We need a layer depalletizing robot with a vacuum head for food packers who buy empty glass jars by the pallet. They run their lines themselves and pay for every repair, so their own fitters must keep it going with ordinary tools. Changing whatever wears against the jars should take under half an hour. Think middle of the market, about a hundred a year.

It clears a whole 1,000 x 1,200 mm layer at a time, and takes off the cardboard sheets between layers, up to 1 kg each. Jars weigh about 250 g, with mouths from 60 mm and rims at least 4.5 mm wide. Heights within a layer differ by up to 2 mm, and some layers are part empty. Rate it for 140 kg below the head. Pallets stand with their centres 2.5 m from the robot's centre, at any angle to the outfeed table. It picks from 300 mm to 2.0 m above the floor, and needs another 400 mm on top to lift clear. We want three layers a minute.

It gets a 1.6 m square concrete pad inside the customer's fence, and should stay under 2.6 t complete. The hall is dusty and gets wiped down damp. On site there's 400 V three-phase, 6 bar air, and a blower giving about 500 m³/h at 0.2 to 0.35 bar of suction. Average draw should be about 2.4 kW without the blower. The customer's cabinet holds the drives, 24 V and the stop circuit. After an emergency stop, staff must be able to free each axis with the drives off. Use an ISO 9409-1-160 tool flange, so the head can be swapped.

The designer's answer:

**From a pallet to four axes**

The layer fixes the head, and the head fixes the arm. A plate that covers 1,000 x 1,200 mm, with its vacuum chamber and sheet grippers, will weigh about 110 kg. With 140 kg below it, the flange carries 250 kg.

A gantry would do the motions, but its columns must stand outside two pallets' width, and I have one 1.6 m pad. A six-axis arm fits the pad, but spends two motors on keeping the head level. I choose a four-axis arm with levelling rods: two parallelograms hold the flange level in every position, and only waist, shoulder, upper arm and tool turn are driven.

The foam face lies 236.5 mm below the flange, and the flange 247 below the wrist pivot. To lift clear at 2.4 m, the wrist pivot must be 1,940 mm out from the shoulder and 1,284 above it, so 2,326 mm away. I allow the arms to open to 160°. Two arms of 1,150 would then span only 2,265. I take 1,280 and 1,350, which span 2,590. With 300 mm from waist to shoulder and 260 from wrist to flange, the reach is 3,150 mm. At the bottom layer the lower arm leans 75° of its 85°, and the upper arm hangs 59° below level, of 120°. The 800 mm pedestal is needed: without it the top position would be 2,847 mm from the shoulder.

**Keeping the weight at the shoulder**

A motor at the elbow would be the simplest drive for the upper arm. But reducer and motor parts weigh about 113 kg, and 113 x 9.81 x 1.28 adds 1,400 N m to the shoulder. So both drives sit on the frame, one on each cheek, and the right one works the upper arm through a 500 mm crank and a parallel rod.

With the upper arm level, 250 x 9.81 x 1.35 = 3,310 N m; wrist and arm bring it to about 4,450. The motor gives 26 N m, through 22/18 and 203.5:1, so 248.7 in all: 6,470 N m before losses. The rated 5,500 needs 85% efficiency; at 78% there are still 5,040. The shoulder holds about 7,650 N m at worst. A spring balancer pulls 12 kN on a 333 mm lever there and takes 4,000, so the same motor and reducer serve both. At 95°/s the motors would turn 3,940 rpm, under their 4,000, but the buffers allow the arms only 60°/s.

The waist has the same motor with 202:1. Stretched out and loaded, the inertia is about 4,000 kg m². The reducer's 7,800 N m peak brings that to 95°/s in 4,000 x 1.66 / 7,800 = 0.85 s, so a quarter turn takes about 1.8 s. The tool turn has a smaller motor and 121:1. Head and load as a slab have 250 x (1.05² + 1.38²) / 12 = 63 kg m², which 600 N m brings to 240°/s in 0.44 s.

The parallel rod is the hard-worked link. With the arms at 160° its lever is 500 x sin 20° = 171 mm, so it pulls 4,450 / 0.171 = 26 kN at rest. I size for 50 kN when speeding up. The 80 x 40 x 4 box section sees 50,000 / 839 = 60 MPa at its vent hole. The hole's edge sees about three times that; it and the welds at the eyes still have to be worked out for fatigue. The 50 mm pins see 50,000 x 26 / 12,090 = 108 MPa where they leave their seats, and are pressed in 60 deep. The crank lies 109 mm beside the rod, so it gets a full 38 mm web and a rib toward the pin.

**Iron, plate and bar for a hundred a year**

Frame, base, arms, crank, elbow link and wrist are ductile iron in sand moulds. Weldments would need many fitted plates for the same closed, tapering boxes; permanent moulds don't pay at this number. The castings get 2° of draft on most walls, 4 mm of stock where they seat or seal, and machined bores for the pivots. The pedestal is a simple drum, so it is cut, rolled and welded from S235. Levelling rods are S355 tube with welded eyes; pins are turned 42CrMo4; gears are hobbed and case hardened 16MnCr5.

For the customer's stores I repeat parts. Three axes share one motor, but for the waist's weaker brake, two share one reducer, and all twelve plain pivot places take the same sealed 50 x 90 x 28 roller bearing. Reducers, frameless motor sets, brakes, resolvers, balancer, cylinders and connectors are bought.

**Holding jars that don't fill the layer**

Large cups would miss jars, and an open suction box loses its vacuum at the first gap. I use a 1,050 x 1,380 foam face with 924 openings, each with a self-closing valve. They are staggered at 35 x 40 mm, so any mouth of 51 mm or more has a whole opening in it. Each is 4 mm wide, less than the rim, so that none should leak across a flat one; a rounded one touches the foam over less, and needs them narrower. At 0.2 bar a 60 mm mouth holds 57 N against a jar's 2.5 N.

The chamber is two aluminium plates, 6 and 5 mm, propped by eight ribs at 140 mm. At 0.35 bar the lower one sees 0.035 x 140² / 10 = 69 N mm per mm of width, or about 21 MPa between its valve holes. The head hangs on four sprung posts with 25 mm of float. Their short acetal bushes have play, so it can tilt when one corner lands first.

The foam can't be trusted with cardboard, so four bellows cups swing in under it on two shafts. A 29 mm lip at 0.4 bar gives 26 N, four give 106 N, against 10 N. A 100 mm cylinder stroke on a 65 mm lever turns each shaft 100°. Swung out, the cups need about 350 mm of room beyond each long side of the head.

**Hoses, stops and freeing the arm**

The harness hangs in a loop in the pedestal, which takes up the waist's twist, then runs through the hollow waist and inside both arms. Clips on each side of shoulder and elbow let it bend in free loops. The suction hose is too thick for that; it runs outside through three rings. Hose and conduit limit the tool to 190° of turn, but the head grips the same after half a turn, so every bearing remains.

Polyurethane buffers stop the arms past their limits. Each takes about 1,300 J in 30 mm. At 95°/s the arms and load that the shoulder moves would bring 1,220 J. Its rotor, 0.0085 kg m² at 3,940 rpm, would add 730 J, and the arm's weight, with the buffer 348 mm from the shoulder, (7,650 - 4,000) x 0.030 / 0.348 = 315 J. That is too much, as are the upper arm's 850 + 730 J. So both arm drives are held to 60°/s, which leaves (1,220 + 730) x (60/95)² + 315 = 1,090 J at the shoulder and (850 + 730) x (60/95)² + 4,450 x 0.030 / 0.348 = 1,010 J at the upper arm, and lengthens the cycle. The waist's stop pin is meant to fold in a crash and be replaced.

Every motor has a spring-applied brake; at the shoulder 60 x 248.7 = 14,900 N m holds the arm even without its balancer. Four buttons behind a key switch free the brakes from a 24 V supply that the stop circuit leaves on. A freed arm can sink, so it must be propped first, as it must before a shoulder motor comes off. The brake board must free the two arm axes only in short pulses, so that they sink in small steps, and a prop for the loaded arm must come with the robot. Both have to be worked out.

**Building and mending it**

The waist reducer goes under the frame, then the base under the reducer, and this unit onto the anchored pedestal. Lower arm and crank go between the cheeks together, and the reducers are pushed in from outside. Upper arm, parallel rod, elbow link, lower levelling rod and balancer follow, then the wrist with the upper rod, the boards and harness, and the head last. Each of the three large motors comes off with its pinion by four M10 screws. For new foam, twenty star knobs release the whole suction plate; the old foam peels off.

**Against the brief**

- Layer and mouth sizes: met, by 1,050 x 1,380 mm and 51 mm. Rims: missed so far, since a rounded 4.5 mm rim touches the foam over less than its width, and the openings are 4 mm. They must become narrower than that contact, which has to be measured on the customer's jars, though they'll clog sooner, and the valves must be shown to close on less air.
- Picking from 300 mm to 2.0 m, lifting to 2.4 m, at 2.5 m out: met, within the joint limits. Sheets hang on cups 255 mm below the foam. With the upper arm at its limit, 20° above level, the wrist pivot is 1,551 mm above the shoulder, so from 2.0 m a sheet rises 1,600 + 1,551 - 247 - 236.5 - 255 - 2,000 = about 410 mm. A 760 mm pedestal would give only 370. The controller is set to keep the wide head off the frame.
- Any pallet angle: 190° of turn covers it, but the conduit's loop is to be tested at both ends.
- 140 kg: the torques suffice; the parallel rod's fatigue still has to be worked out, and castings, pivot bearings and reducer peaks are to be tested.
- 2 mm of height difference, part layers, sheets: to be tested. Porous cardboard will cost the cups some grip.
- Three layers a minute and 2.4 kW: not shown. The trips for a layer and its sheet, with both arm drives at 60°/s, have to be added up against 20 s, and their draw with them, then tested.
- Pad: met in size, with a 1.4 m square floor plate, though the power plug at the rear stands about 50 mm past the pad's edge, 0.9 m up. The sixteen anchors sit 170 mm deep and 170 from that edge; the buyer must give the concrete's depth and grade before their hold can be worked out. Mass: met on an estimate of 2,330 kg.
- Flange: met. The tool disc has eleven M12 threads, and one dowel in the twelfth place. This head needs only six of them, but others may not suit those six, and a second dowel would stand in a thread's place and foul them. So a ring in the 100 mm pilot centres this head; it is pressed into the carrier, and leaves with it. Site supplies: met for 400 V, 24 V and 6 bar, which motors, brakes and cylinders are chosen for. Whether 500 m³/h keeps 0.2 bar over a part layer depends on the valves' leakage, still to be worked out. If the blower stops, the layer drops, so the buyer must be asked to keep it running through an emergency stop.
- Freeing the axes with drives off: met for waist and tool, while the 24 V is on. Missed so far for the two arm axes: the pulses and the prop have to be worked out, then tested under full load.
- Foam change in half an hour, dust and damp: to be tested.
- Ordinary tools: met for the large motors and the foam. Missed at the pivot bearings and the parallel rod's pins, which are pressed in and need a puller, and at the elbow shaft, which is tightened to 600 N m. The pins have an M36 x 2 thread in their heads for the puller, which couldn't grip them otherwise. Puller and a 600 N m torque wrench with an open 41 mm jaw are to come with each robot, at some cost; the miss stays open until the buyer has said whether that will do.
- Price: not costed. Castings and bought units have to be quoted at a hundred a year first.

Three weak spots remain. The conduit's free loop may be too short at the end of the tool's turn, and must then be lengthened. The last leads into the board plugs still need routing. And the frame's thick waist ring has no riser, so I'll section the first casting there.

The model that follows doesn't yet have the brake board's pulses, the prop, the narrower openings or those last leads, and can't be released without them.

design.py (build123d, millimetres) builds the pieces and their assembly, and ends with product, the parts list, where each made piece names the folder of its shop programs. Its other words: bodies: what moves as one, the first standing still; joins: how the copies of a body hold; joints: a tree, each at 0 in the pose drawn; stops: copies that meet at the end of a range; loops: pins that close a linkage; couples: gears, screws, belts and cables; followers: pushed along until they touch; springs: their two ends; cables: drawn only; order: each copy with the way it comes from, and how far; show: about six seconds of the product at work; stands: false if it is held, hung or bolted down; mounted: what a wall, door or bench holds; yearly: how many are made in a year; spec: the ratings, loads, sizes and flows of such a product; drives: what moves each axis; tools: tool points with their payload. Part 1 of 5:

FILE: design.py
"""Layer depalletizing robot: a four-axis parallelogram arm on a pedestal, with a foam vacuum head and four swing-in sheet cups."""

import math
from collections import defaultdict, namedtuple
from contextlib import contextmanager
from functools import cache

from build123d import *


# ---- Axes. Links are drawn in side view: X forward, Y up, Z to the robot's right (the crank's side).
PEDESTAL_H = 800
SHOULDER = (300, 800)
LOWER_L, UPPER_L, CRANK_L = 1280, 1350, 500
TOOL_OUT, TOOL_DOWN = 260, 247
REAR_PIN = (-420, 205)  # lower levelling rod, from shoulder and elbow; it clears the gear cover with the front buffer squeezed
FRONT_PIN = (350, 290)  # upper levelling rod, from elbow and wrist pivot
BALANCER_UP, BALANCER_AT = 340, 1160  # its pins, above the shoulder and along the lower arm
WAIST, LEAN, DROOP = -43, 14, -2
LEAN_RANGE, DROOP_RANGE, TOOL_RANGE = (-42, 85), (-20, 120), (20, 210)  # the controller's limits
OVERRUN = 1.5  # degrees from a limit to its buffer
MARK_D, MARK_DEPTH = 7, 8  # each axis has a pair of holes that a gauge lines up at its zero

# ---- Castings
DRAFT, WALL, BLEND = 2, 14, 6
STOCK = 4  # on every face that seats, seals or bears a screw of the load path
CORE_STOCK = 4  # a side in cored seats
DRILL_POINT = math.tan(math.radians(31))
PITCH = {3: 0.5, 4: 0.7, 5: 0.8, 6: 1, 8: 1.25, 10: 1.5, 12: 1.75, 16: 2, 20: 2.5, 24: 3}
SLIP, PILOT_SLIP, SEATED, PRESSED = 0.04, 0.16, 0.01, 0.08  # play of close and of easy pilots; interference under bearings and of press fits
DOWEL_PLAY = 1  # each way along the slot that takes the second of two dowels
BEND = 2  # inner radius of bent sheet, in thicknesses
BONDED, RUBBER_FIT = 0.1, 0.2  # play of glued seats; oversize of seals and grommets
COVER_GASKET, COVER_GAP = 3, 2  # closed-cell EPDM under the bay's covers, free and squeezed
CLEAR = {3: 3.4, 4: 4.5, 5: 5.5, 6: 6.6, 8: 9, 10: 11, 12: 13.5, 16: 17.5, 20: 22, 24: 26}

# ---- Pedestal
FLOOR_W, FLOOR_T = 1400, 20
ANCHOR_PITCH, JACKS_AT = 315, (420, 570)
SHELL_D, SHELL_T = 940, 10
TOP_D, TOP_T, TOP_BORE = 966, 26, 640

# ---- Base
BASE_HALF, BASE_H, BASE_BOLT_R, BASE_BOLT_SEAT = 415, 80, 425, 52
BASE_BOLT_ANGLES = [q + a for q in (45, 135, 225, 315) for a in (-7.5, 7.5)]
BAY_FRONT, BAY_WALL, BAY_REAR, BAY_H = 350, 720, 790, 205
NECK_TOP = 225
LID_W, LID_L, LID_Y, LID_SEAT = 720, 290, 555, BAY_H + 1
PANEL_W, PANEL_H, PANEL_Z = 700, 160, 97
STOP_AT, STOP_PAD, GAUGE_PAD = (340, 85), 94, 99
STOP_FOOT, STOP_SEAT = (84, 272, 20), 86  # the foot lies in a pocket, whose ends take the blow
SIDE_THREADS = {20: (0, 46), 6: (20, 66)}  # in both flanks
EARTH_AT, EARTH_LUG = (300, 445), 88

# ---- Frame
CHEEK_IN, CHEEK_OUT, CHEEK_R, CHEEK_FACE = 215, 314, 275, 318
FLOOR_LOW, FLOOR_TOP, STEP_TOP, STEP_IN = 380, 425, 535, 165  # in front the steps slope down to the anvils
RING_FACE, MOTOR_PAD = 305, 430
WAIST_MOTOR_ANGLE = 140  # from the arm's direction
STRIKER_AT, STRIKER_FACE, STRIKER_LUG = (132, 460), 327, (230, 355, 400)  # the waist's stop pin; its lug's width, underside and outer face
STRIKER_L, STRIKER_W, STRIKER_T, STRIKER_SWING = 228, 40, 24, 25
STRIKER_PIN, STRIKER_SHOULDER, STRIKER_SUNK = 20, 40, 15  # its ISO 7379 screw stands in a close seat, and leaves 1 of end play
BEAM_W, FRAME_BEAM, LINK_BEAM, WRIST_BEAM = 45, (75, 475), (-150, 73), (285, 200)  # where the hose's carriers stand

# ---- Buffers and cable clips
# A block holds 420 cm3 of polyurethane and takes 1,300 J in 30 mm, at about 90 kN; at 60 degrees/s and full load axis 2 brings 1,090 J and axis 3 1,010 J, with rotor and weight.
BUFFER_L, BUFFER_W, BUFFER_H, BUFFER_PLATE, BUFFER_SCREWS, BUFFER_Z = 110, 56, 80, 6, [(-36, 0), (36, 0)], 183
ANVIL_ANGLE, ANVIL_R = -62, 348  # the front buffers ride on horns of lower arm and crank, and land on faces of the frame that point at the shoulder
REAR_SEATS = {"lower arm": (42, 715, -BUFFER_Z), "crank": (-15, 465, BUFFER_Z)}  # the rear ones stand on the frame
FOLDED_SEAT, STRETCHED_SEAT = (350, -231, 0, 12), (905, 52, -10, 0)  # two on the lower arm meet the upper arm and its tail, within a degree of their limits; x, y, z, slope
BUNDLE_D, MOTOR_CABLE_D, CLIP_W, CLIP_BAND, CLIP_TAB, CLIP_SCREW = 32, 17, 20, 1.5, 2, 8.5  # rubber-lined clips, DIN 3016; the screw's middle from the band

# ---- Pivots: one sealed spherical roller bearing 50 x 90 x 28 on a drawn-in pin
PIN_D, PIN_SEAT, PIN_WALL, PIN_SCREW_AT, BEARING_D, BEARING_W = 50, 20, 50, 27, 90, 28
ROD_PIN_SEAT, ROD_PIN_BORE = 60, PIN_D - 2 * SEATED  # the parallel rod's pins carry the upper arm, and are pressed in three times as deep
STUD_D, STUD_PITCH, STUD_RELIEF, STUD_END, STUD_BOSS = 36, 2, (33, 5), -100, 80  # the elbow shaft sits as deep, and is screwed into a boss in the hub, to 600 N m
EYE_D, EYE_T, EYE_GAP, EYE_LIP, EYE_SCREW_R = 122, 46, 3, 9, 53
EYE_MID, EYE_BORE = EYE_GAP + EYE_T / 2, BEARING_D - 2 * SEATED
ELBOW_HUB, WRIST_HUB = 159, 55  # half widths of the upper arm's hubs
PARALLEL_Z, LOWER_ROD_Z, UPPER_ROD_Z, BALANCER_Z = 75, 385, 165, -295  # middle planes of the rods
LINK_IN, LINK_OUT, LINK_MID, LINK_WEB = 255, 420, 276, 36
ROD_D, ROD_WALL, ROD_NECK = 34, 4, 95
HUB_FACE, LEG_FACE = 205, 160

# ---- Gearing
MODULE, PINION_Z, WHEEL_Z, WAIST_WHEEL_Z, TOOTH_W = 2.5, 18, 22, 102, 24
ARM_RATIO, WAIST_RATIO, WRIST_RATIO = 203.5, 35.6, 121
MOTOR_DROP = MODULE * (PINION_Z + WHEEL_Z) / 2
WAIST_MOTOR_R = MODULE * (PINION_Z + WAIST_WHEEL_Z) / 2
ARM_SPIGOT, ARM_FLANGE, ARM_FLANGE_T, ARM_CASE_R, ARM_OUTPUT_R, ARM_PILOT = 360, 480, 20, 220, 120, 90
WAIST_SPIGOT, WAIST_FLANGE, WAIST_CASE_R, WAIST_OUTPUT_R, WAIST_PILOT = 380, 460, 215, 135, 130
COVER_T, COVER_H, COVER_PILOT = 14, 52, 320
WRIST_RING, WRIST_BORE, WRIST_SCREW_R, WRIST_FACE, WRIST_MOTOR_SCREW_R = 186, 150, 84, 76, 68.5
MOTOR_SQUARE, MOTOR_PILOT, MOTOR_HOLE = 160, 110, 66
TUBE_D, TUBE_SCREW_R = 90, 56
NOSE_D, KEY_W, KEY_L = 22, 6, 20  # DIN 6885 keys in pinions and wheels

# ---- Plugs: thread, flange, screw pitch, panel hole and height of a round socket, its plug's end and its screws; a hood's length, screws, window, height and gland
Round = namedtuple("Round", "thread flange screws hole height end screw")
M23, M40 = Round(23, 26, 20, 18, 16, 55, 3), Round(40, 42, 34, 32, 24, 78, 4)
Hood = namedtuple("Hood", "length screws window height gland")
HOOD_10B, HOOD_24B = Hood(94, (83, 32), (60, 34), 52, 25), Hood(140, (130, 32), (108, 35), 76, 40)

# ---- Servo motors: across flats and corners, stator, stations from the mounting face, stack and end turns, shaft, socket, phase leads
Motor = namedtuple("Motor", "flats corner stator front rear shield end stack_at stack winding bore brake nose nose_at nose_end journal rotor_seat brake_seat rear_journal front_bearing rear_bearing socket lead")
LARGE = Motor(160, 166, 148, 20, 205, 219, 263, 38, 120, 12, 100, 116, NOSE_D, -28, -52, 30, 36, 22, 20, (62, 16), (47, 14), M40, 4.5)
SMALL = Motor(124, 132, 104, 20, 152, 164, 196, 45, 64, 15, 62, 76, 14, -12, -44, 20, 26, 18, 15, (47, 14), (35, 11), M23, 3)

# ---- Head: its origin is the middle of the top plate
HEAD_W, HEAD_L, HEAD_DROP, FLOAT = 1050, 1380, 162, 25
PLATE_T, RIM_H, RIM_T, SEAL_GAP, VALVE_PLATE_T, FOAM_T = 6, 40, 15, 3.5, 5, 20
COLUMN_PITCH, ROW_PITCH, CELLS_X, CELLS_Y = 35, 40, 28, 33  # staggered, so that every mouth of 51 bore or more has a whole cell in it
CELL_D = 4  # narrower than a jar's rim, but not yet than the contact of a rounded one, which it can leak across
RIB_X, RIB_L, RIB_T, RIB_NOTCH, NOTCH_PITCH = range(-490, 491, 140), 1250, 3, (60, 20), 125  # they prop the chamber's plates
KNOBS = [(x, y) for x in (-420, -140, 140, 420) for y in (-620, -310, 0, 310, 620)]
POSTS, BLOCK_W, BLOCK_H, BLOCK_SCREW, POST_D, POST_PLAY = (275, 345), 70, 78, 27, 20, 0.4
CARRIER_T, CARRIER_WAIST = 20, 180
HOSE_AT, HOSE_D, HOSE_SCREW_R = (0, -585), 122, 67
SENSE_AT = (380, -10)  # the vacuum switch's tapping
SHAFT_X, SHAFT_Z, SHAFT_D, PILLOWS_Y, PILLOW_SCREW = 482, 45, 20, (-605, 0, 605), 18
ARM_Y, ARM_X, ARM_TOP, ARM_LOW, CUP_X, CUP_TRAVEL = 515, 75, -18, -205, -80, 25  # from the cup shaft
LEVER_Y, LEVER_T, LEVER_R, LEVER_ANGLE, CYLINDER_X, STROKE = 235, 15, 65, 40, 170, 100
SENSOR_Y, SENSOR_X = -640, 628
BOX_W, BOX_H, BOX_D, BOX_Z = 260, 185, 110, 143
CLAMP_AT = (70, -150)
TOOL_D, TOOL_SCREW_R, TOOL_PILOT = 200, 80, 100  # ISO 9409-1-160 flange: eleven M12 threads, of which this head takes six, and a 10 mm dowel in the twelfth place

# ---- Circuit boards
BOARD_T, MEASURING_BOARD, BRAKE_BOARD, JUNCTION_BOARD = 1.6, (170, 110), (150, 70), (150, 60)
CELL_HOLDER, HOLDER_HOLES = (27, 38), [(10.4, 0), (27.4, 0)]  # of the measuring board's CR123A


def circle_of(count, r, start=0.0, at=(0, 0)):
    return [(at[0] + x, at[1] + y) for x, y in (polar(r, start + 360 * k / count) for k in range(count))]


def corners(x, y, at=(0, 0)):
    return [(at[0] + i * x, at[1] + j * y) for i, j in ((1, 1), (-1, 1), (-1, -1), (1, -1))]


def level(z, way=1):
    """A face across Z that looks up (1) or down (-1); points on it keep their x and y."""
    return lambda x, y: Plane((x, y, z), x_dir=(1, 0, 0), z_dir=(0, 0, way))


def deck(y, way=1):
    """A face across Y; points on it are x and z."""
    return lambda x, z: Plane((x, y, z), x_dir=(1, 0, 0), z_dir=(0, way, 0))


def flank(x, way=1):
    """A face across X; points on it are y and z."""
    return lambda y, z: Plane((x, y, z), x_dir=(0, 1, 0), z_dir=(way, 0, 0))


def belt(*circles):
    """The outline that a belt takes anticlockwise round circles (x, y, r); it passes a negative one on its other side."""
    runs = []
    for (x0, y0, r0), (x1, y1, r1) in zip(circles, circles[1:] + circles[:1]):
        a = math.atan2(y1 - y0, x1 - x0) - math.acos((r0 - r1) / math.hypot(x1 - x0, y1 - y0))
        out = Vector(math.cos(a), math.sin(a))
        runs.append((Vector(x0, y0) + out * r0, Vector(x1, y1) + out * r1))
    edges = []
    for (start, end), (following, _) in zip(runs, runs[1:] + runs[:1]):
        edges.append(Edge.make_line(start, end))
        if (following - end).length > 1e-6:
            edges.append(Edge.make_tangent_arc(end, end - start, following))
    return Face(Wire(edges))


def outline(*points):
    """The outline through corners (x, y, radius), anticlockwise."""
    circles = []
    for before, (x, y, r), after in zip(points[-1:] + points[:-1], points, points[1:] + points[:1]):
        u, v = ((Vector(*p[:2]) - Vector(x, y)).normalized() for p in (before, after))
        centre = Vector(x, y) + (u + v).normalized() * (r / math.sin(math.radians(u.get_angle(v)) / 2))
        circles.append((centre.X, centre.Y, r if v.cross(u).Z > 0 else -r))
    return belt(*circles)


def oblong(x0, x1, y0, y1, r):
    return outline((x0, y0, r), (x1, y0, r), (x1, y1, r), (x0, y1, r))


def disc(r, at=(0, 0)):
    return Face(Wire.make_circle(r, Plane((*at, 0))))


def half_section(*points):
    """Half of a round piece's section, through (radius, z)."""
    return Face(Wire.make_polygon([(r, 0, z) for r, z in points]))


def pad(shape, z0, z1, edge=0.0, draft=DRAFT):
    """The outline at z0, drawn out to z1 with draft, and its far edge rounded."""
    with BuildPart(mode=Mode.PRIVATE) as p:
        extrude(Pos(0, 0, z0) * shape, abs(z1 - z0), taper=draft) if draft else extrude(Pos(0, 0, z0) * shape, abs(z1 - z0))
        if edge:
            fillet(p.faces().sort_by(Axis.Z)[-1].edges(), edge)
    return p.solid() if z1 > z0 else p.solid().mirror(Plane.XY.offset(z0))


def pads(shape, low, high, edge=0.0, parting=0.0):
    """The same to both sides of the mould's parting."""
    return [pad(shape, parting, high, edge), pad(shape, parting, low, edge)]


def bosses(part, shapes, root=BLEND):
    """Adds them to a casting, with a fillet where they meet it."""
    add(shapes)
    fillet(part.edges(Select.NEW), root)


def limb(rows):
    """A smooth cast body along X through rows (x, y0, y1, z0, z1, corner radius), with draft both ways from z = 0."""
    lean = math.tan(math.radians(DRAFT + 0.5))

    def section(x, y0, y1, z0, z1, r):
        points = [Vector(x, y, z) for y, z in ((y1, 0), (y1 - lean * z1, z1), (y0 + lean * z1, z1), (y0, 0), (y0 - lean * z0, z0), (y1 + lean * z0, z0))]
        ends = [[p + (q - p).normalized() * r * bool(p.Z) for q in (points[i - 1], points[(i + 1) % 6])] for i, p in enumerate(points)]
        return [[ends[i][1], ends[(i + 1) % 6][0]] for i in range(6)] + [[a, a + (p - a) * 0.55, b + (p - b) * 0.55, b] for p, (a, b) in zip(points, ends) if p.Z]

    rates = [[(v - u) / (b[0] - a[0]) for u, v in zip(a, b)] for a, b in zip(rows, rows[1:])]
    slopes = [rates[0], *([2 * p * q / (p + q) if p * q > 0 else 0 for p, q in zip(a, b)] for a, b in zip(rates, rates[1:])), rates[-1]]
    faces = [Face(Wire([Edge.make_bezier(*c) if c[2:] else Edge.make_line(*c) for c in section(*row)])) for row in (rows[0], rows[-1])]
    for a, b, p, q in zip(rows, rows[1:], slopes, slopes[1:]):
        third = (b[0] - a[0]) / 3
        net = [section(*row) for row in (a, [u + third * k for u, k in zip(a, p)], [u - third * k for u, k in zip(b, q)], b)]
        faces += [Face.make_bezier_surface(list(strip)) for strip in zip(*net)]
    return Solid(Shell(faces))


def sink(on, points, *steps):
    """Cuts a round hollow of that section, (radius, depth) from the mouth inward, at each point of a face."""
    tool = Solid.revolve(half_section((0, -steps[0][1]), *((r, -depth) for r, depth in steps), *([(0, -steps[-1][1])] if steps[-1][0] else [])), 360, Axis.Z)
    add([on(*p).location * tool for p in points], mode=Mode.SUBTRACT)


def holes(on, points, d, depth, above=0.0):
    sink(on, points, (d / 2, -above), (d / 2, depth))


def counterbored(on, points, screw, depth, head_d, head_depth):
    sink(on, points, (head_d / 2, 0), (head_d / 2, head_depth), (CLEAR[screw] / 2, head_depth), (CLEAR[screw] / 2, depth))


def countersunk(on, points, screw, depth):
    """For ISO 10642 heads."""
    sink(on, points, (1.12 * screw, 0), (CLEAR[screw] / 2, 1.12 * screw - CLEAR[screw] / 2), (CLEAR[screw] / 2, depth))


def tapped(on, points, d, depth, through=False, above=0.0):
    """Metric coarse threads; a blind one is drilled two pitches deeper."""
    core = round(d - PITCH[d] + 0.001, 1) / 2
    sink(on, points, (d / 2, -above), (d / 2, depth), *([] if through else [(core, depth), (core, depth + 2 * PITCH[d]), (0, depth + 2 * PITCH[d] + core * DRILL_POINT)]))


def seat(on, points, d, depth, lead=1.0, pointed=False):
    """Bored seats with a lead-in."""
    sink(on, points, (d / 2 + lead, 0), (d / 2, lead), (d / 2, depth), *([(0, depth + d / 2 * DRILL_POINT)] if pointed else []))


def face_box(on, point, width, length=None):
    """The room above a face that is machined flat."""
    return on(*point).location * Solid.make_box(width, length or width, STOCK + 1, Plane((-width / 2, -(length or width) / 2, 0)))


def faced(faces):
    add([face_box(*face) for face in faces], mode=Mode.SUBTRACT)


def pin_seat(on, point, screw=16, wall=PIN_WALL, d=PIN_D, depth=PIN_SEAT):
    """Where a pivot pin is drawn in."""
    seat(on, [point], d, depth + 1, pointed=True)
    tapped(on, [point], screw, wall + 1, through=True)


def slot_ends(dowels):
    """The second dowel stands in a slot that points at the first: it sets the angle, whatever their distance."""
    (x0, y0), (x, y) = dowels
    return circle_of(2, DOWEL_PLAY, math.degrees(math.atan2(y - y0, x - x0)), (x, y))


def dowel_slot(dowels, width):
    return belt(*((x, y, width / 2) for x, y in slot_ends(dowels)))


def marks(on, points, above=0.0):
    sink(on, points, (MARK_D / 2, -above), (MARK_D / 2, MARK_DEPTH), (0, MARK_DEPTH + MARK_D / 2 * DRILL_POINT))


def eye_seat(on, point, depth=EYE_T + 1):
    """A pivot bearing's seat behind its cover, from the eye's outer face."""
    seat(on, [point], EYE_BORE, depth)
    tapped(on, circle_of(4, EYE_SCREW_R, 45, point), 5, 13)


def slab(shape, z0, z1):
    return Solid.extrude(Pos(0, 0, z0) * shape, (0, 0, z1 - z0))


def on_face(at):
    """The face z = 0 of a location."""
    return lambda x, y: Plane(at * Pos(x, y))


def room_above(at, length, width, corner=3):
    """What a core or a cutter takes away to leave a flat seat on a drafted wall."""
    return at * slab(oblong(-length / 2, length / 2, -width / 2, width / 2, corner), 0, 12)


def clip_screw(d):
    """A clip's seat has its origin under the cable, which runs along x."""
    return 0, d / 2 + CLIP_BAND + CLIP_SCREW


def clip_land(at, d, depth):
    return at * slab(oblong(-CLIP_W / 2 - 4, CLIP_W / 2 + 4, -12, clip_screw(d)[1] + 13, 6), -depth, 0)


def bent_strip(t, *path):
    """The edge view of a strip whose middle follows the path; bends have an inner radius of BEND x t."""
    ways = [(Vector(*b) - Vector(*a)).normalized() for a, b in zip(path, path[1:])]
    sides = {1: [], -1: []}
    for point, u, v in zip(path, ways[:1] + ways, ways + ways[-1:]):
        left, turn = Vector(-(u + v).Y, (u + v).X) / (1 + u.dot(v)) * t / 2, u.cross(v).Z
        for k, side in sides.items():
            side.append((*tuple(Vector(*point) + left * k)[:2], 0 if abs(turn) < 1e-9 else t * (BEND if turn * k > 0 else BEND + 1)))
    return outline(*sides[-1], *reversed(sides[1]))


# ================================================================ Castings: the skin, less what the cores keep free, then the machined faces; insides, and the arm above the shoulder

BASE_BOLTS = [polar(BASE_BOLT_R, a) for a in BASE_BOLT_ANGLES]
BASE_DOWELS, BASE_DOWEL_D, BASE_DOWEL_DEPTH = [(-380, -60), (380, -130)], 20, 24


def rim_screws(width, length, count, at):
    """Round a gasketed cover: so many along each long edge, and one in the middle of each short one."""
    return [*((at[0] + width * (k / (count - 1) - 0.5), at[1] + j * length / 2) for k in range(count) for j in (-1, 1)), *((at[0] + i * width / 2, at[1]) for i in (-1, 1))]


LID_SCREWS, PANEL_SCREWS = rim_screws(LID_W - 20, LID_L - 20, 6, (0, LID_Y)), rim_screws(PANEL_W - 20, PANEL_H - 18, 6, (0, PANEL_Z))
STOP_SCREWS = [(STOP_AT[0], STOP_AT[1] + j * 110) for j in (-1, 1)]
BAY_FLOOR_SCREWS = [*((x, BAY_WALL - WALL / 2) for x in range(-270, 271, 135)), *((i * (BASE_HALF - 9), y) for i in (-1, 1) for y in range(315, 691, 125))]
NECK_T, WAIST_WASHER, BOLT_SPOT = 30, (17, 40, 6), 50  # hardened washers, DIN 6340, on a milled ring; the spot faces of the M24 bolts
WASHER_RING = WAIST_OUTPUT_R - WAIST_WASHER[1] / 2 - 3, WAIST_OUTPUT_R + WAIST_WASHER[1] / 2 + 3
PANEL_FACE, PANEL_CORNER = (deck(BAY_WALL), (0, PANEL_Z - 20), PANEL_W + 44, PANEL_H + 48), 21
BASE_FACES = [(level(0, -1), (0, 150), 900, 1400), (level(NECK_TOP), (0, 0), 420), (level(LID_SEAT), (0, LID_Y), LID_W + 20, LID_L + 20)]


def stop_pocket():
    wide, long, _ = STOP_FOOT
    return Pos(*STOP_AT) * oblong(-wide / 2 - 4, wide / 2 + 4, -long / 2 - 0.3, long / 2 + 0.3, 9)


def both_sides(*points):
    """Corners of an outline's right half, from front to rear, and their mirror images."""
    return [*points, *((-x, y, r) for x, y, r in reversed(points) if x)]


@cache
def base_skin():
    with BuildPart() as p:
        add(pad(outline(*both_sides((0, -478, 800), (258, -422, 110), (BASE_HALF, -262, 110), (BASE_HALF, BAY_FRONT + 60, 20))), -STOCK, BASE_H, 10))
        neck = outline((0, 60, 0), (397, 60, 0), (396, BASE_H - 1, 0), (232, 102, 16), (228, 134, 8), (214, 138, 6), (211, 178, 8), (200, 184, 6), (198, NECK_TOP + STOCK, 4), (0, NECK_TOP + STOCK, 0))
        revolve(Plane.XZ * neck, Axis.Z)
        add(pad(oblong(-55, 55, -440, -215, 10), 60, GAUGE_PAD, 5))  # calibration pad
        add(pad(oblong(STOP_AT[0] - 54, STOP_AT[0] + 54, STOP_AT[1] - 156, STOP_AT[1] + 156, 14), 60, STOP_PAD, 2))
        for a in (45, 135, 225, 315):  # a shallow dish round each pair of bolts
            add(Rot(0, 0, a) * pad(belt((BASE_BOLT_R - 4, -66, 46), (BASE_BOLT_R - 4, 66, 46)), BASE_H + 16, BASE_H - 5, 4, 25), mode=Mode.SUBTRACT)
        add(pad(oblong(-BASE_HALF - 2, BASE_HALF + 2, BAY_FRONT + 25, BAY_REAR + 10, 24), -STOCK, BAY_H, 14))
        add(pad(oblong(-LID_W / 2 - 6, LID_W / 2 + 6, LID_Y - LID_L / 2 - 6, LID_Y + LID_L / 2 + 6, 14), BAY_H - 5, LID_SEAT + STOCK))
        sink(level(BASE_H), BASE_BOLTS, (28.5, 0), (27, BASE_H - BASE_BOLT_SEAT - STOCK))
    return p.part


@cache
def base_prints():
    under = outline(*both_sides((0, -459, 780), (251, -405, 95), (BASE_HALF - 18, -255, 95), (BASE_HALF - 18, BAY_WALL - WALL, 20)))
    posts = [*(pad(disc(46, polar(BASE_BOLT_R + 7, a)), BASE_H, -STOCK) for a in BASE_BOLT_ANGLES), *(pad(disc(26, d), BASE_H, -STOCK) for d in BASE_DOWELS),
             *(pad(belt((x, y, 21), (BASE_HALF - 8, y, 12)), BASE_H, 42) for x, y in STOP_SCREWS)]
    slant = Plane.YZ.offset(-BASE_HALF - 40) * outline((BAY_REAR - 42, -STOCK, 0), (BAY_REAR + 80, -STOCK, 0), (BAY_REAR + 80, BAY_H + 30, 0), (BAY_REAR + 4, BAY_H + 30, 0))
    rear = pad(oblong(-BASE_HALF - 30, BASE_HALF + 30, BAY_WALL, BAY_REAR + 70, 10), -STOCK, BAY_H + 25) & Solid.extrude(slant, (2 * BASE_HALF + 80, 0, 0))
    return [pad(under, -STOCK, BASE_H - 18, 8).cut(*posts).solid(), pad(under, -STOCK, -40), rear.solid(),
            pad(oblong(-BASE_HALF + 22, BASE_HALF - 22, BAY_WALL + STOCK, BAY_REAR + 50, 10), -STOCK, BAY_H - 18, 6, 1),
            pad(oblong(-LID_W / 2 + 20, LID_W / 2 - 20, LID_Y - LID_L / 2 + 20, LID_Y + LID_L / 2 - 20, 16), BAY_H - 30, BAY_H + 35),
            pad(disc(WAIST_PILOT / 2 - CORE_STOCK), NECK_TOP - 50, NECK_TOP + 45)]


@cache
def base_room():
    lug = pad(oblong(EARTH_AT[0] - 20, EARTH_AT[0] + 20, BAY_FRONT + 30, EARTH_AT[1] + 20, 10), BASE_H - 18, EARTH_LUG)
    return [Solid.revolve(Plane.XZ * outline((0, 40, 0), (290, 40, 0), (289, 74, 8), (205, 86, 14), (176, NECK_TOP - NECK_T - STOCK, 14), (0, NECK_TOP - NECK_T - STOCK, 0)), 360, Axis.Z),
            pad(oblong(-BASE_HALF + 22, BASE_HALF - 22, BAY_FRONT + 44, BAY_WALL - WALL - 1, 20), 30, BAY_H - WALL, 8).cut(lug).solid(),
            pad(oblong(-PANEL_W / 2 + 20, PANEL_W / 2 - 20, BAY_WALL - 40, BAY_WALL + 20, 8), PANEL_Z - PANEL_H / 2 + 18, PANEL_Z + PANEL_H / 2 - 18, 4)]


def make_base():
    with BuildPart() as p:
        add(base_skin())
        add(base_prints() + base_room(), mode=Mode.SUBTRACT)
        faced(BASE_FACES)
        add(room_above(deck(BAY_WALL)(*PANEL_FACE[1]).location, *PANEL_FACE[2:], PANEL_CORNER), mode=Mode.SUBTRACT)
        prism(disc(WASHER_RING[1]) - disc(WASHER_RING[0]), NECK_TOP - NECK_T - STOCK - 1, NECK_TOP - NECK_T, Mode.SUBTRACT)
        prism(stop_pocket(), STOP_SEAT, STOP_PAD + 10, Mode.SUBTRACT)
        holes(level(BASE_BOLT_SEAT + STOCK), BASE_BOLTS, BOLT_SPOT, STOCK)
        seat(level(NECK_TOP), [(0, 0)], WAIST_PILOT, NECK_T + STOCK + 1)
        holes(level(NECK_TOP), circle_of(12, WAIST_OUTPUT_R, 15), CLEAR[16], NECK_T + 1)
        holes(level(BASE_BOLT_SEAT), BASE_BOLTS, CLEAR[24], BASE_BOLT_SEAT)
        seat(level(0, -1), BASE_DOWELS[:1], BASE_DOWEL_D, BASE_DOWEL_DEPTH, pointed=True)
        prism(dowel_slot(BASE_DOWELS, BASE_DOWEL_D), 0, BASE_DOWEL_DEPTH, Mode.SUBTRACT)
        add(pad(dowel_slot(BASE_DOWELS, BASE_DOWEL_D + 2), 0, 1, draft=45), mode=Mode.SUBTRACT)  # its lead-in
        tapped(level(STOP_SEAT), STOP_SCREWS, 16, 29)
        tapped(level(LID_SEAT), LID_SCREWS, 6, WALL + 3, through=True)
        tapped(deck(BAY_WALL), PANEL_SCREWS, 6, WALL + 10, through=True)
        tapped(level(0, -1), BAY_FLOOR_SCREWS, 5, 13)
        tapped(level(EARTH_LUG), [EARTH_AT], 6, 14)
        marks(level(GAUGE_PAD), [(0, -400)])
        for side in (1, -1):
            tapped(flank(side * BASE_HALF, side), [SIDE_THREADS[20]], 20, 28, through=True)
            tapped(flank(side * BASE_HALF, side), [SIDE_THREADS[6]], 6, 12)
    return p.part


FRAME_PIN = (SHOULDER[0] + REAR_PIN[0], SHOULDER[1] + REAR_PIN[1])
BALANCER_PIN = (SHOULDER[0], SHOULDER[1] + BALANCER_UP)
WAIST_MOTOR, WAIST_FILLER = polar(WAIST_MOTOR_R, -WAIST_MOTOR_ANGLE), polar(-86, -WAIST_MOTOR_ANGLE)
BEAM_KEY = (FRAME_BEAM[0] + 19, FRAME_BEAM[1])  # a screw's head in the profile's slot keeps the hose post upright
WAIST_MOTOR_SCREWS = circle_of(4, MOTOR_HOLE * math.sqrt(2), 45 - WAIST_MOTOR_ANGLE, WAIST_MOTOR)
ANVIL = Pos(*SHOULDER) * Rot(0, 0, ANVIL_ANGLE) * Pos(ANVIL_R)  # x points away from the shoulder, y out of the face
REAR_BUFFERS = [deck(y)(x, z).location for x, y, z in REAR_SEATS.values()]
FRAME_CLIP = deck(MOTOR_PAD)(190, 0).location
MOTOR_CLIPS = {"waist": deck(MOTOR_PAD)(-225, 45).location * Rot(0, 0, 180), "crank": deck(MOTOR_PAD)(-105, 205).location * Rot(0, 0, -90), "shoulder": flank(-7, -1)(560, -262).location * Rot(0, 0, 90)}
ROD_PIN_FACE, BALANCER_FACE, GEAR_CEILING, RING_SEAT = LOWER_ROD_Z - EYE_MID, BALANCER_Z + EYE_MID, 405, 40
FRAME_FACES = [(level(CHEEK_FACE), SHOULDER, 510), (level(-CHEEK_FACE, -1), SHOULDER, 510), (level(ROD_PIN_FACE), FRAME_PIN, 110),
               (level(BALANCER_FACE, -1), BALANCER_PIN, 96), (deck(RING_FACE, -1), (0, 0), 490), (deck(MOTOR_PAD), (-130, -66), 220, 312), (deck(MOTOR_PAD), (48, -12), 146, 256),
               (level(STRIKER_FACE), STRIKER_AT, STRIKER_W + 14), (level(STRIKER_LUG[2]), (STRIKER_AT[0], STRIKER_LUG[1] + 25), STRIKER_LUG[0], 70)]


def struck(at, turn):
    """Where a place on the frame lies on a link that has turned so far about the shoulder."""
    return Rot(0, 0, -turn) * Pos(-SHOULDER[0], -SHOULDER[1]) * at


def rear_stop(link, turn):
    """The top of its rear buffer, as the link meets it."""
    x, y, _ = REAR_SEATS[link]
    return struck(Pos(x, y + BUFFER_H), turn)


def horn_seat(turn, z):
    return struck(ANVIL, turn) * deck(BUFFER_H, -1)(0, z).location


def striker_lug():
    """Two jaws under the right cheek, between which the stop pin swings."""
    (x, y), (width, low, out), floor = STRIKER_AT, STRIKER_LUG, STRIKER_FACE - 5
    out += STOCK
    side = Face(Wire.make_polygon([(low - 5, -1), (FLOOR_LOW + 20, -1), (FLOOR_LOW + 20, 296), (FLOOR_TOP + 4, 296), (FLOOR_LOW + 20, out + 1), (low - 5, out + 1)]))
    lug = pad(oblong(x - width / 2, x + width / 2, low, FLOOR_TOP + 20, 12), 0, out, 0, 1.2) & Solid.extrude(Plane.YZ * side, (x + width, 0, 0))
    r = STRIKER_W / 2 + (out + 5 - STRIKER_FACE) * math.tan(math.radians(DRAFT))
    fan = belt((x, y, r), *((x + u, y + v, r) for u, v in (polar(STRIKER_L, a - 90) for a in (-STRIKER_SWING, STRIKER_SWING))))
    return [lug.cut(pad(fan, out + 5, floor)).solid(), pad(disc(STRIKER_W / 2 + 3, STRIKER_AT), CHEEK_OUT - 2, STRIKER_FACE + STOCK)]


@cache
def frame_lands():
    """What the cores leave standing: two anvils, the seats of the rear buffers and of the clips, and a boss behind the stop pin."""
    half, inner = BUFFER_L / 2, BUFFER_Z - BUFFER_W / 2 + 3
    anvil = ANVIL * outline((-half - 3, -34, 10), (half - 10, -96, 10), (half + 30, -20, 0), (half - 2, 0, 0), (-half - 3, 0, 5))
    (x, y, _), (u, v, _) = REAR_SEATS.values()
    shelf = outline((x - half + 8, y - 110, 0), (x - half + 24, y - 110, 0), (x + half, y - 20, 8), (x + half, y, 3), (x - half + 8, y, 0))
    return [*(slab(anvil, side * inner, side * (CHEEK_IN + 6)) for side in (1, -1)), slab(shelf, -inner, -CHEEK_IN - 6), slab(oblong(x - half + 8, x + half - 4, y - 22, y - 2, 3), -CHEEK_IN, -290),
            slab(oblong(u - half, u + half, FLOOR_TOP - 12, v, 3), inner, CHEEK_IN - 3), slab(disc(26, STRIKER_AT), 282, 300),
            clip_land(FRAME_CLIP, BUNDLE_D, 14), *(clip_land(MOTOR_CLIPS[axis], MOTOR_CABLE_D, 14) for axis in ("waist", "crank"))]


def motor_pad():
    seat_outline = Rot(0, 0, WAIST_MOTOR_ANGLE) * outline((-108, -72, 40), (WAIST_MOTOR_R + 84, -84, 12), (WAIST_MOTOR_R + 84, 84, 12), (-108, 72, 40))
    return Plane((0, 0, 0), x_dir=(1, 0, 0), z_dir=(0, 1, 0)) * pad(seat_outline, FLOOR_TOP - 15, MOTOR_PAD + STOCK, draft=0)


@cache
def frame_skin():
    chin, heel, head = (448, FLOOR_LOW + 28, 34), (20, FLOOR_LOW + 28, 34), (*SHOULDER, CHEEK_R + 6)
    with BuildPart() as p:
        add(pad(belt(chin, head, (*FRAME_PIN, 72), (-150, 660, -136), heel), 0, CHEEK_OUT, 26, 1.2))
        add(pad(belt(chin, head, (40, 800, 54), heel), 0, -CHEEK_OUT, 26, 1.2))
        bosses(p, [pad(disc(ARM_FLANGE / 2 + 6, SHOULDER), side * 285, side * (CHEEK_FACE + STOCK), 2) for side in (1, -1)], 2)
        bosses(p, pad(disc(48, FRAME_PIN), 300, ROD_PIN_FACE + STOCK, 4))
        bosses(p, pad(belt((*BALANCER_PIN, 52), (SHOULDER[0] - 70, 1020, 50), (SHOULDER[0] + 70, 1020, 50)), -CHEEK_IN + 10, BALANCER_FACE + 4, 5))
        add(pad(disc(44, BALANCER_PIN), BALANCER_FACE + 10, BALANCER_FACE - STOCK, 2))
        drum = Solid.make_cylinder(272, 80, Plane((0, FLOOR_LOW - 10, 0), z_dir=(0, 1, 0)))  # rear deck
        add([(drum & pad(oblong(-300, 60, FLOOR_LOW + 2, FLOOR_TOP + 4, 2), 0, side * 280, 0, 1.2)).solid() for side in (1, -1)])
        revolve(outline((0, RING_FACE - 10, 0), (236, RING_FACE - 10, 0), (236, RING_FACE + 34, 5), (216, RING_FACE + 46, 10), (216, FLOOR_LOW + 15, 0), (0, FLOOR_LOW + 15, 0)), Axis.Y)
        add(motor_pad())
        add(striker_lug())
        add(frame_lands())
    return p.part


@cache
def frame_prints():
    gap = [*pads(oblong(-340, 650, STEP_TOP - 2, 1270, 20), -CHEEK_IN, CHEEK_IN, 12), *pads(oblong(-330, 640, FLOOR_TOP - 4, 640, 20), -STEP_IN, STEP_IN, 19),
           *pads(oblong(-350, -30, FLOOR_TOP - 6, 620, 20), -232, 232, 8)]
    return [*(g.cut(motor_pad(), *frame_lands()).solid() for g in gap), Solid.revolve(outline((0, 225, 0), (255, 240, 0), (255, RING_FACE - STOCK, 0), (0, RING_FACE - STOCK, 0)), 360, Axis.Y),
            *(pad(disc(ARM_SPIGOT / 2 - CORE_STOCK, SHOULDER), side * 255, side * 365, 0, 1.2) for side in (1, -1))]


@cache
def frame_room():
    pocket = belt((428, FLOOR_TOP + 28, 24), (*SHOULDER, 238), (50, 800, 30), (44, FLOOR_TOP + 28, 24))
    ear = belt((*FRAME_PIN, 42), (-10, 800, 20), (110, 800, 30), (190, 1016, 34))
    bore = WAIST_SPIGOT / 2 - CORE_STOCK
    gears = outline((0, RING_FACE - 20, 0), (bore, RING_FACE - 20, 0), (bore, RING_FACE + RING_SEAT, 0), (bore + 9, RING_FACE + RING_SEAT + 4, 0), (bore + 9, GEAR_CEILING, 10), (0, GEAR_CEILING, 0))
    x, half, low = STRIKER_AT[0], STRIKER_LUG[0] / 2 - 45, STRIKER_LUG[1] + 22
    lug = [(pad(oblong(x - half, x + half, low, top, 10), z, STRIKER_FACE - 45, 8, 0) - deck(0)(0, 0) * Solid.make_cylinder(bore + 34, STEP_TOP)).solid() for top, z in ((GEAR_CEILING, 60), (FLOOR_TOP + 30, STEP_IN + 16))]
    pockets = [pad(shape, side * 140, side * z, 12, 1) for side in (1, -1) for shape, z in ((pocket, 282), (oblong(28, 444, FLOOR_TOP + 8, 548, 26), 294))]
    return [*(r.cut(*frame_lands()).solid() for r in lug + pockets), pad(ear, 200, 292, 10, 1), pad(disc(29, FRAME_PIN), 280, ROD_PIN_FACE - PIN_WALL, 5), Solid.revolve(gears, 360, Axis.Y),
            *(deck(GEAR_CEILING - 1)(*at) * Solid.make_cylinder(d / 2 - CORE_STOCK, 45) for at, d in (((0, 0), TUBE_D), (WAIST_MOTOR, MOTOR_PILOT)))]


@cache
def frame_patches():
    """Room before the anvils and over the crank's rear buffer, and a clip's seat."""
    x, y, _ = REAR_SEATS["crank"]
    return [*(slab(ANVIL * oblong(-BUFFER_L / 2 - 3, BUFFER_L + 20, 0, 100, 0), side * (STEP_IN - 25), side * (CHEEK_IN - 1)) for side in (1, -1)),
            slab(oblong(x - BUFFER_L / 2 - 10, x + BUFFER_L / 2 + 10, y, STEP_TOP + 30, 0), STEP_IN - 25, CHEEK_IN - 1), room_above(MOTOR_CLIPS["shoulder"], CLIP_W + 8, 64)]


def make_frame():
    with BuildPart() as p:
        add(frame_skin())
        add(frame_prints() + frame_room() + frame_patches(), mode=Mode.SUBTRACT)
        faced(FRAME_FACES)
        for side in (1, -1):
            seat(level(side * CHEEK_FACE, side), [SHOULDER], ARM_SPIGOT, 40)
            tapped(level(side * CHEEK_FACE, side), circle_of(16, ARM_CASE_R, 11.25, SHOULDER), 12, 24)
            holes(level(side * CHEEK_OUT, side), [FRAME_BEAM], CLEAR[12], 24)
        tapped(level(CHEEK_OUT), [BEAM_KEY], 6, 14)
        sink(flank(580), [(SHOULDER[1] + 25, side * 272) for side in (1, -1)], (26, 0), (26, 17), (0, 17 + 26 * DRILL_POINT))  # recesses for the lifting claws
        pin_seat(level(ROD_PIN_FACE), FRAME_PIN)
        pin_seat(level(BALANCER_FACE, -1), BALANCER_PIN, wall=56)
        holes(deck(RING_FACE, -1), [(0, 0)], WAIST_SPIGOT, RING_SEAT + 3)
        tapped(deck(RING_FACE, -1), circle_of(16, WAIST_CASE_R, 11.25), 12, 23)
        seat(deck(MOTOR_PAD), [WAIST_MOTOR], MOTOR_PILOT, MOTOR_PAD - GEAR_CEILING + 1)
        seat(deck(MOTOR_PAD), [(0, 0)], TUBE_D, MOTOR_PAD - GEAR_CEILING + 1)
        tapped(deck(MOTOR_PAD), WAIST_MOTOR_SCREWS, 10, 17)
        tapped(deck(MOTOR_PAD), circle_of(4, TUBE_SCREW_R, 45 - WAIST_MOTOR_ANGLE), 6, 14)
        tapped(deck(MOTOR_PAD), [WAIST_FILLER], 16, MOTOR_PAD - GEAR_CEILING + 1, through=True)
        for at in REAR_BUFFERS:
            tapped(on_face(at), BUFFER_SCREWS, 8, 16)
        for at, d in ((FRAME_CLIP, BUNDLE_D), *((at, MOTOR_CABLE_D) for at in MOTOR_CLIPS.values())):
            tapped(on_face(at), [clip_screw(d)], 8, 16)
        seat(level(STRIKER_FACE), [STRIKER_AT], STRIKER_PIN, STRIKER_SUNK, 0.5)
        tapped(level(STRIKER_FACE), [STRIKER_AT], 16, 46, through=True)
        marks(flank(SHOULDER[0] + CHEEK_R), [(SHOULDER[1], side * (CHEEK_IN + 14)) for side in (1, -1)], 6)
        marks(flank(480), [(FLOOR_LOW + 24, 0)], 6)
    return p.part


# The arms' sections: x, front, back, left, right, corner radius
LOWER_ROWS = [(0, -170, 170, -198, 154, 22), (150, -208, 102, -196, 153, 26), (300, -230, 66, -172, 148, 40), (450, -222, 46, -142, 138, 48), (650, -203, 40, -128, 128, 48),
              (860, -170, 43, -138, 138, 44), (1090, -122, 56, -201, 201, 24), (LOWER_L, -72, 72, -202, 202, 18)]
LOWER_ROOM = [(170, -190, 78, -152, 106, 18), (300, -215, 51, -150, 108, 28), (450, -208, 32, -127, 116, 34), (650, -189, 26, -114, 114, 34), (860, -156, 29, -123, 123, 30), (1110, -101, 43, -156, 156, 16)]
LEG_IN, GUARD_R, EAR_FACE, LEG_BEARING = 112, 178, ELBOW_HUB + EYE_GAP + EYE_T, (100, 150, 24)
LOWER_FACES = [(level(-HUB_FACE, -1), (0, 0), 410), (level(LEG_FACE), (0, 0), 410), (level(EAR_FACE), (LOWER_L, 0), 170), (level(-EAR_FACE, -1), (LOWER_L + 12, 0), 152, 170),
               (level(BALANCER_FACE, -1), (BALANCER_AT, 0), 100)]

LOWER_FRONT, LOWER_REAR = (90 - LEAN_RANGE[1] - OVERRUN, 90 - LEAN_RANGE[0] + OVERRUN)  # how far it has turned when it meets a buffer
LOWER_BUFFERS = [horn_seat(LOWER_FRONT, -BUFFER_Z), *(Pos(x, y, z) * Rot(0, 0, slope) * deck(0, way)(0, 0).location * Rot(0, 0, 90) for (x, y, z, slope), way in ((FOLDED_SEAT, -1), (STRETCHED_SEAT, 1)))]
LOWER_CLIPS = [deck(-198)(212, 0).location, deck(36, -1)(1092, 0).location]  # on tongues at both mouths


@cache
def lower_arm_lands():
    """The clips' tongues, and a rib across the wall behind each buffer."""
    tongues = [clip_land(at, BUNDLE_D, 16).fuse(clip_land(Pos(toward_wall) * at, BUNDLE_D, 15)) for at, toward_wall in zip(LOWER_CLIPS, (20, -20))]
    (x, y, *_), (u, v, *_) = FOLDED_SEAT, STRETCHED_SEAT
    return [*tongues, slab(oblong(x - 16, x + 16, y + 10, y + 44, 10), -150, 118), slab(oblong(u - 16, u + 16, v - 48, v - 16, 10), -134, 134)]


@cache
def lower_arm_skin():
    with BuildPart() as p:
        add(limb(LOWER_ROWS))
        bosses(p, [pad(disc(200), 0, -HUB_FACE - STOCK, 8), pad(disc(200), 0, LEG_FACE + STOCK, 4)])
        half = BUFFER_L / 2
        front = struck(ANVIL, LOWER_FRONT) * outline((-4 * half, BUFFER_H - 3, 8), (half + 8, BUFFER_H - 3, 8), (half + 8, BUFFER_H + 30, 16), (-3 * half, BUFFER_H + 130, 8))
        rear = rear_stop("lower arm", LOWER_REAR) * outline((-half - 4, -1, 8), (2 * half, -1, 8), (2 * half, 90, 8), (-half - 4, 30, 14))
        add([pad(horn, 10 - LEG_FACE, 3 - HUB_FACE, 4) for horn in (front, rear)])
        for (x, y, z, slope), way in ((FOLDED_SEAT, -1), (STRETCHED_SEAT, 1)):
            add(pads(Pos(x, y) * Rot(0, 0, slope) * oblong(-BUFFER_W / 2 - 7, BUFFER_W / 2 + 7, *sorted((way * 4, way * -18)), 3), z - half - 8, z + half + 8, 2))
        bosses(p, [*pads(disc(86, (LOWER_L, 0)), -EAR_FACE - STOCK, EAR_FACE + STOCK, 8), pad(disc(46, (BALANCER_AT, 0)), -170, BALANCER_FACE - STOCK, 4)])
    return p.part

@cache
def lower_arm_prints():
    foot, fork = oblong(-270, 235, -300, 320, 30), oblong(LOWER_L - 210, LOWER_L + 150, -200, 150, 30)
    guard = (pad(disc(GUARD_R), LEG_IN + 5, 25) - pad(disc(GUARD_R - 18), 20, LEG_IN + 10)) & Solid.make_box(260, 265, 200, Plane((-200, -200, 0)))  # keeps the harness off the crank
    mouths = [pad(foot, 0, LEG_IN, 24) - guard, pad(foot, 0, -LEG_FACE, 24), *pads(fork, -ELBOW_HUB - EYE_GAP, ELBOW_HUB + EYE_GAP, 24)]
    return [*(mouth.cut(*lower_arm_lands()[:2]).solid() for mouth in mouths),
            pad(disc(LEG_BEARING[1] / 2 - CORE_STOCK), LEG_IN - 5, LEG_FACE + 40), pad(disc(ARM_PILOT / 2 - CORE_STOCK), -LEG_FACE + 5, -HUB_FACE - 40),
            *(pad(disc(BEARING_D / 2 - CORE_STOCK, (LOWER_L, 0)), side * 155, side * (EAR_FACE + 35)) for side in (1, -1))]


@cache
def lower_arm_room():
    return [limb(LOWER_ROOM).cut(*lower_arm_lands()).solid(), pad(disc(29, (BALANCER_AT, 0)), -150, BALANCER_FACE + PIN_WALL, 5)]


def buffer_patches(*seats):
    return [room_above(at, BUFFER_L + 30, BUFFER_W + 20) for at in seats]


def make_lower_arm():
    with BuildPart() as p:
        add(lower_arm_skin())
        add(lower_arm_prints() + lower_arm_room() + buffer_patches(*LOWER_BUFFERS), mode=Mode.SUBTRACT)
        faced(LOWER_FACES)
        seat(level(-HUB_FACE, -1), [(0, 0)], ARM_PILOT, 46)
        tapped(level(-HUB_FACE, -1), circle_of(12, ARM_OUTPUT_R, 15), 16, 46, through=True)
        seat(level(LEG_FACE), [(0, 0)], LEG_BEARING[1], 49)
        for side in (1, -1):
            eye_seat(level(side * EAR_FACE, side), (LOWER_L, 0))
        pin_seat(level(BALANCER_FACE, -1), (BALANCER_AT, 0))
        for at in LOWER_BUFFERS:
            tapped(on_face(at), BUFFER_SCREWS, 8, 16)
        for at in LOWER_CLIPS:
            tapped(on_face(at), [clip_screw(BUNDLE_D)], 8, 26, through=True)
        marks(deck(-193, -1), [(0, -(HUB_FACE + LEG_FACE) / 2)], 4)
    return p.part


# x, underside, top, left, right, corner radius
UPPER_ROWS = [(-CRANK_L, -46, 52, -42, 42, 14), (-380, 8, 135, -47, 47, 18), (-250, 14, 238, -80, 80, 28), (-70, 4, 290, -120, 120, 36), (130, 45, 274, -118, 118, 36),
              (270, 75, 258, -103, 103, 34), (750, 19, 176, -78, 78, 28), (1150, -30, 90, -51, 51, 18), (UPPER_L, -49, 49, -49, 49, 14)]
UPPER_ROOM = [(-456, -11, 62, -30, 30, 8), (-380, 21, 118, -36, 36, 9), (-250, 26, 224, -69, 69, 17), (-70, 16, 278, -109, 109, 25), (130, 57, 262, -107, 107, 25),
              (270, 87, 246, -92, 92, 23), (750, 31, 164, -67, 67, 17), (1150, -18, 78, -40, 40, 9), (1304, -33, 46, -38, 38, 8)]
TAIL_FACE, TAIL_BACK = PARALLEL_Z - EYE_MID, -47
UPPER_CLIPS = [level(-BUNDLE_D / 2 - CLIP_BAND)(480, 141).location * Rot(0, 0, -10), deck(-6)(1102, 8).location]  # behind the side window, and under the one on top
UPPER_FACES = [*((level(side * z, side), (x, 0), width) for side in (1, -1) for x, z, width in ((0, ELBOW_HUB, 170), (UPPER_L, WRIST_HUB, 120))), (level(TAIL_FACE), (-CRANK_L, 0), 130)]


@cache
def upper_arm_lands():
    inner, outer = UPPER_CLIPS
    return [inner * slab(oblong(-15, 15, -10, 84, 8), -16, 0), clip_land(outer, BUNDLE_D, 14)]


@cache
def upper_arm_skin():
    with BuildPart() as p:
        add(limb(UPPER_ROWS))
        bosses(p, [*pads(belt((0, 0, 74), (-20, 150, 70)), -134, 134, 16), *pads(disc(82), -ELBOW_HUB - STOCK, ELBOW_HUB + STOCK, 6)])
        add(pads(disc(57, (UPPER_L, 0)), -WRIST_HUB - STOCK, WRIST_HUB + STOCK, 5))
        bosses(p, pads(disc(62, (-CRANK_L, 0)), TAIL_BACK, TAIL_FACE + STOCK, 5))
    return p.part


@cache
def upper_arm_prints():
    windows = [(belt((440, 156, 32), (650, 120, 32)), 130), (belt((980, 56, 22), (1040, 46, 22)), 100)]
    return [*(s.cut(upper_arm_lands()[0]).solid() for shape, z in windows for s in pads(shape, -z, z)), *pads(outline((-75, -125, 8), (75, -125, 8), (20, -10, 8), (-20, -10, 8)), -50, 50, 6),
            *pads(oblong(1085, 1175, 40, 150, 10), -28, 28, 8), *pads(disc(PIN_D / 2 - CORE_STOCK, (UPPER_L, 0)), -85, 85),
            pad(disc(PIN_D / 2 - CORE_STOCK, (-CRANK_L, 0)), TAIL_FACE - ROD_PIN_SEAT, TAIL_FACE + 35, 3)]


@cache
def upper_arm_room():
    wall, r, end = ELBOW_HUB - PIN_WALL + 3, STUD_BOSS / 2, ELBOW_HUB + STUD_END
    tip = r - (wall - end) * math.tan(math.radians(DRAFT))
    boss = Solid.revolve(Plane.XZ * outline((0, end, 0), (tip, end, BLEND), (r, wall, 4), (r + 5, wall, 0), (r + 5, wall + 1, 0), (0, wall + 1, 0)), 360, Axis.Z)
    return [room.cut(boss).solid() for room in (limb(UPPER_ROOM).cut(*upper_arm_lands()), *pads(belt((0, 0, 62), (-15, 120, 52)), -wall, wall, 12))]


def make_upper_arm():
    with BuildPart() as p:
        add(upper_arm_skin())
        add(upper_arm_prints() + upper_arm_room(), mode=Mode.SUBTRACT)
        faced(UPPER_FACES)
        seat(level(ELBOW_HUB), [(0, 0)], PIN_D, ROD_PIN_SEAT + 1, pointed=True)
        holes(level(ELBOW_HUB), [(0, 0)], STUD_D, 1 - STUD_END)
        pin_seat(level(-ELBOW_HUB, -1), (0, 0))
        sink(level(WRIST_HUB), [(UPPER_L, 0)], (PIN_D / 2 + 1, 0), (PIN_D / 2, 1), (PIN_D / 2, 2 * WRIST_HUB - 1), (PIN_D / 2 + 1, 2 * WRIST_HUB))
        pin_seat(level(TAIL_FACE), (-CRANK_L, 0), wall=TAIL_FACE - TAIL_BACK, d=ROD_PIN_BORE, depth=ROD_PIN_SEAT)
        for at in UPPER_CLIPS:
            tapped(on_face(at), [clip_screw(BUNDLE_D)], 8, 20, through=True)
    return p.part


CRANK_IN, CRANK_PARTING, CRANK_OUT, CRANK_PIN_FACE, CRANK_HUB = 165, 184, HUB_FACE - 2, PARALLEL_Z + EYE_MID, 190
CRANK_RIB = -215, 114, 34, 44  # where it has sunk into the web, clear of the lower arm; its crest at the pin; its half widths there and at the hub
CRANK_FACES = [(level(HUB_FACE), (0, 0), 350), (level(CRANK_IN - 2, -1), (0, 0), 150), (level(CRANK_PIN_FACE, -1), (-CRANK_L, 0), 120)]
CRANK_FRONT, CRANK_REAR = -DROOP_RANGE[1] - OVERRUN, -DROOP_RANGE[0] + OVERRUN
CRANK_BUFFER = horn_seat(CRANK_FRONT, BUFFER_Z)


@cache
def crank_skin():
    """A full web, and a rib that runs out in it: with the arms folded the rod pulls up to 50 kN, 109 mm beside it. The horn carries the front buffer, the heel meets the rear one."""
    half, horn, heel = BUFFER_L / 2, struck(ANVIL, CRANK_FRONT), rear_stop("crank", CRANK_REAR)
    circle = lambda at, x, y, r: (*tuple((at * Pos(x, y)).position)[:2], r)
    web = belt((0, 0, CRANK_HUB), circle(horn, -half - 38, BUFFER_H - 62, -60), circle(horn, half, BUFFER_H + 8, 10), circle(horn, half - 12, BUFFER_H + 26, 22), (-205, 375, -150), (-CRANK_L, 0, 76),
               circle(heel, -half, -150, -150), circle(heel, half + 10, 60, 60))
    toe, crest, narrow, wide = CRANK_RIB
    slope = Face(Wire.make_polygon([(-CRANK_L - 60, 0, CRANK_PARTING), (-CRANK_L - 60, 0, crest), (-CRANK_L + 30, 0, crest), (toe, 0, CRANK_IN), (toe + 30, 0, CRANK_PARTING)]))
    rib = pad(belt((-CRANK_L, 0, narrow), (toe + 30, 0, wide)), CRANK_PARTING, crest - 5, 0, 10) & Solid.extrude(Pos(0, -60) * slope, (0, 120, 0))
    with BuildPart() as p:
        add(pads(web, CRANK_IN, CRANK_OUT, 6, CRANK_PARTING))
        bosses(p, [pad(disc(166), CRANK_PARTING, HUB_FACE + STOCK, 2), pad(disc(68), CRANK_PARTING, CRANK_IN - 2 - STOCK)], 2)
        bosses(p, pad(disc(56, (-CRANK_L, 0)), CRANK_PARTING, CRANK_PIN_FACE - STOCK, 5).fuse(rib), 10)
    return p.part


@cache
def crank_prints():
    return [*pads(disc(ARM_PILOT / 2 - CORE_STOCK), CRANK_IN - 35, HUB_FACE + 35, 0, CRANK_PARTING), pad(disc(PIN_D / 2 - CORE_STOCK, (-CRANK_L, 0)), CRANK_PIN_FACE + ROD_PIN_SEAT, CRANK_PIN_FACE - 35, 3)]


def make_crank():
    with BuildPart() as p:
        add(crank_skin())
        add(crank_prints() + buffer_patches(CRANK_BUFFER), mode=Mode.SUBTRACT)
        faced(CRANK_FACES)
        seat(level(HUB_FACE), [(0, 0)], ARM_PILOT, 43)
        tapped(level(HUB_FACE), circle_of(12, ARM_OUTPUT_R, 15), 16, 41, through=True)
        tapped(on_face(CRANK_BUFFER), BUFFER_SCREWS, 8, 16)
        pin_seat(level(CRANK_PIN_FACE, -1), (-CRANK_L, 0), wall=CRANK_OUT - CRANK_PIN_FACE, d=ROD_PIN_BORE, depth=ROD_PIN_SEAT)
        marks(flank(CRANK_HUB), [(0, CRANK_PARTING)], 2)
    return p.part


LINK_PIN_FACE, LINK_BEARING, LINK_SEAL_W, NIPPLE_AT = UPPER_ROD_Z + EYE_MID, (40, 62, 15), 8, (45, 329)
LINK_FACES = [(level(LINK_OUT), (0, 0), 100), (level(LINK_IN, -1), (0, 0), 100), (level(ROD_PIN_FACE), REAR_PIN, 110), (level(LINK_PIN_FACE, -1), FRONT_PIN, 110)]


@cache
def elbow_link_skin():
    low, high = LINK_MID - LINK_WEB / 2, LINK_MID + LINK_WEB / 2
    with BuildPart() as p:
        add(pads(belt((0, 0, 42), (*FRONT_PIN, 54), (*REAR_PIN, 54)), low, high, 9, LINK_MID))
        for z in (low - 1, high + 1):
            add(pad(belt((-5, 82, 24), (165, 205, 24), (-170, 168, 24)), z, LINK_MID, 0, 6), mode=Mode.SUBTRACT)
        bosses(p, pads(disc(46), LINK_IN - STOCK, LINK_OUT + STOCK, 3, LINK_MID))
        bosses(p, [pad(disc(48, REAR_PIN), LINK_MID, ROD_PIN_FACE + STOCK, 4), pad(disc(48, FRONT_PIN), LINK_MID, LINK_PIN_FACE - STOCK, 4)])
    return p.part


@cache
def elbow_link_prints():
    return [*pads(disc(LINK_BEARING[1] / 2 - CORE_STOCK), LINK_IN - 35, LINK_OUT + 30, 0, LINK_MID), pad(disc(29, REAR_PIN), LINK_MID, ROD_PIN_FACE - PIN_WALL, 5), pad(disc(29, REAR_PIN), LINK_MID, LINK_IN - 45),
            pad(disc(29, FRONT_PIN), LINK_MID, LINK_PIN_FACE + PIN_WALL, 5), pad(disc(29, FRONT_PIN), LINK_MID, LINK_MID + 65)]
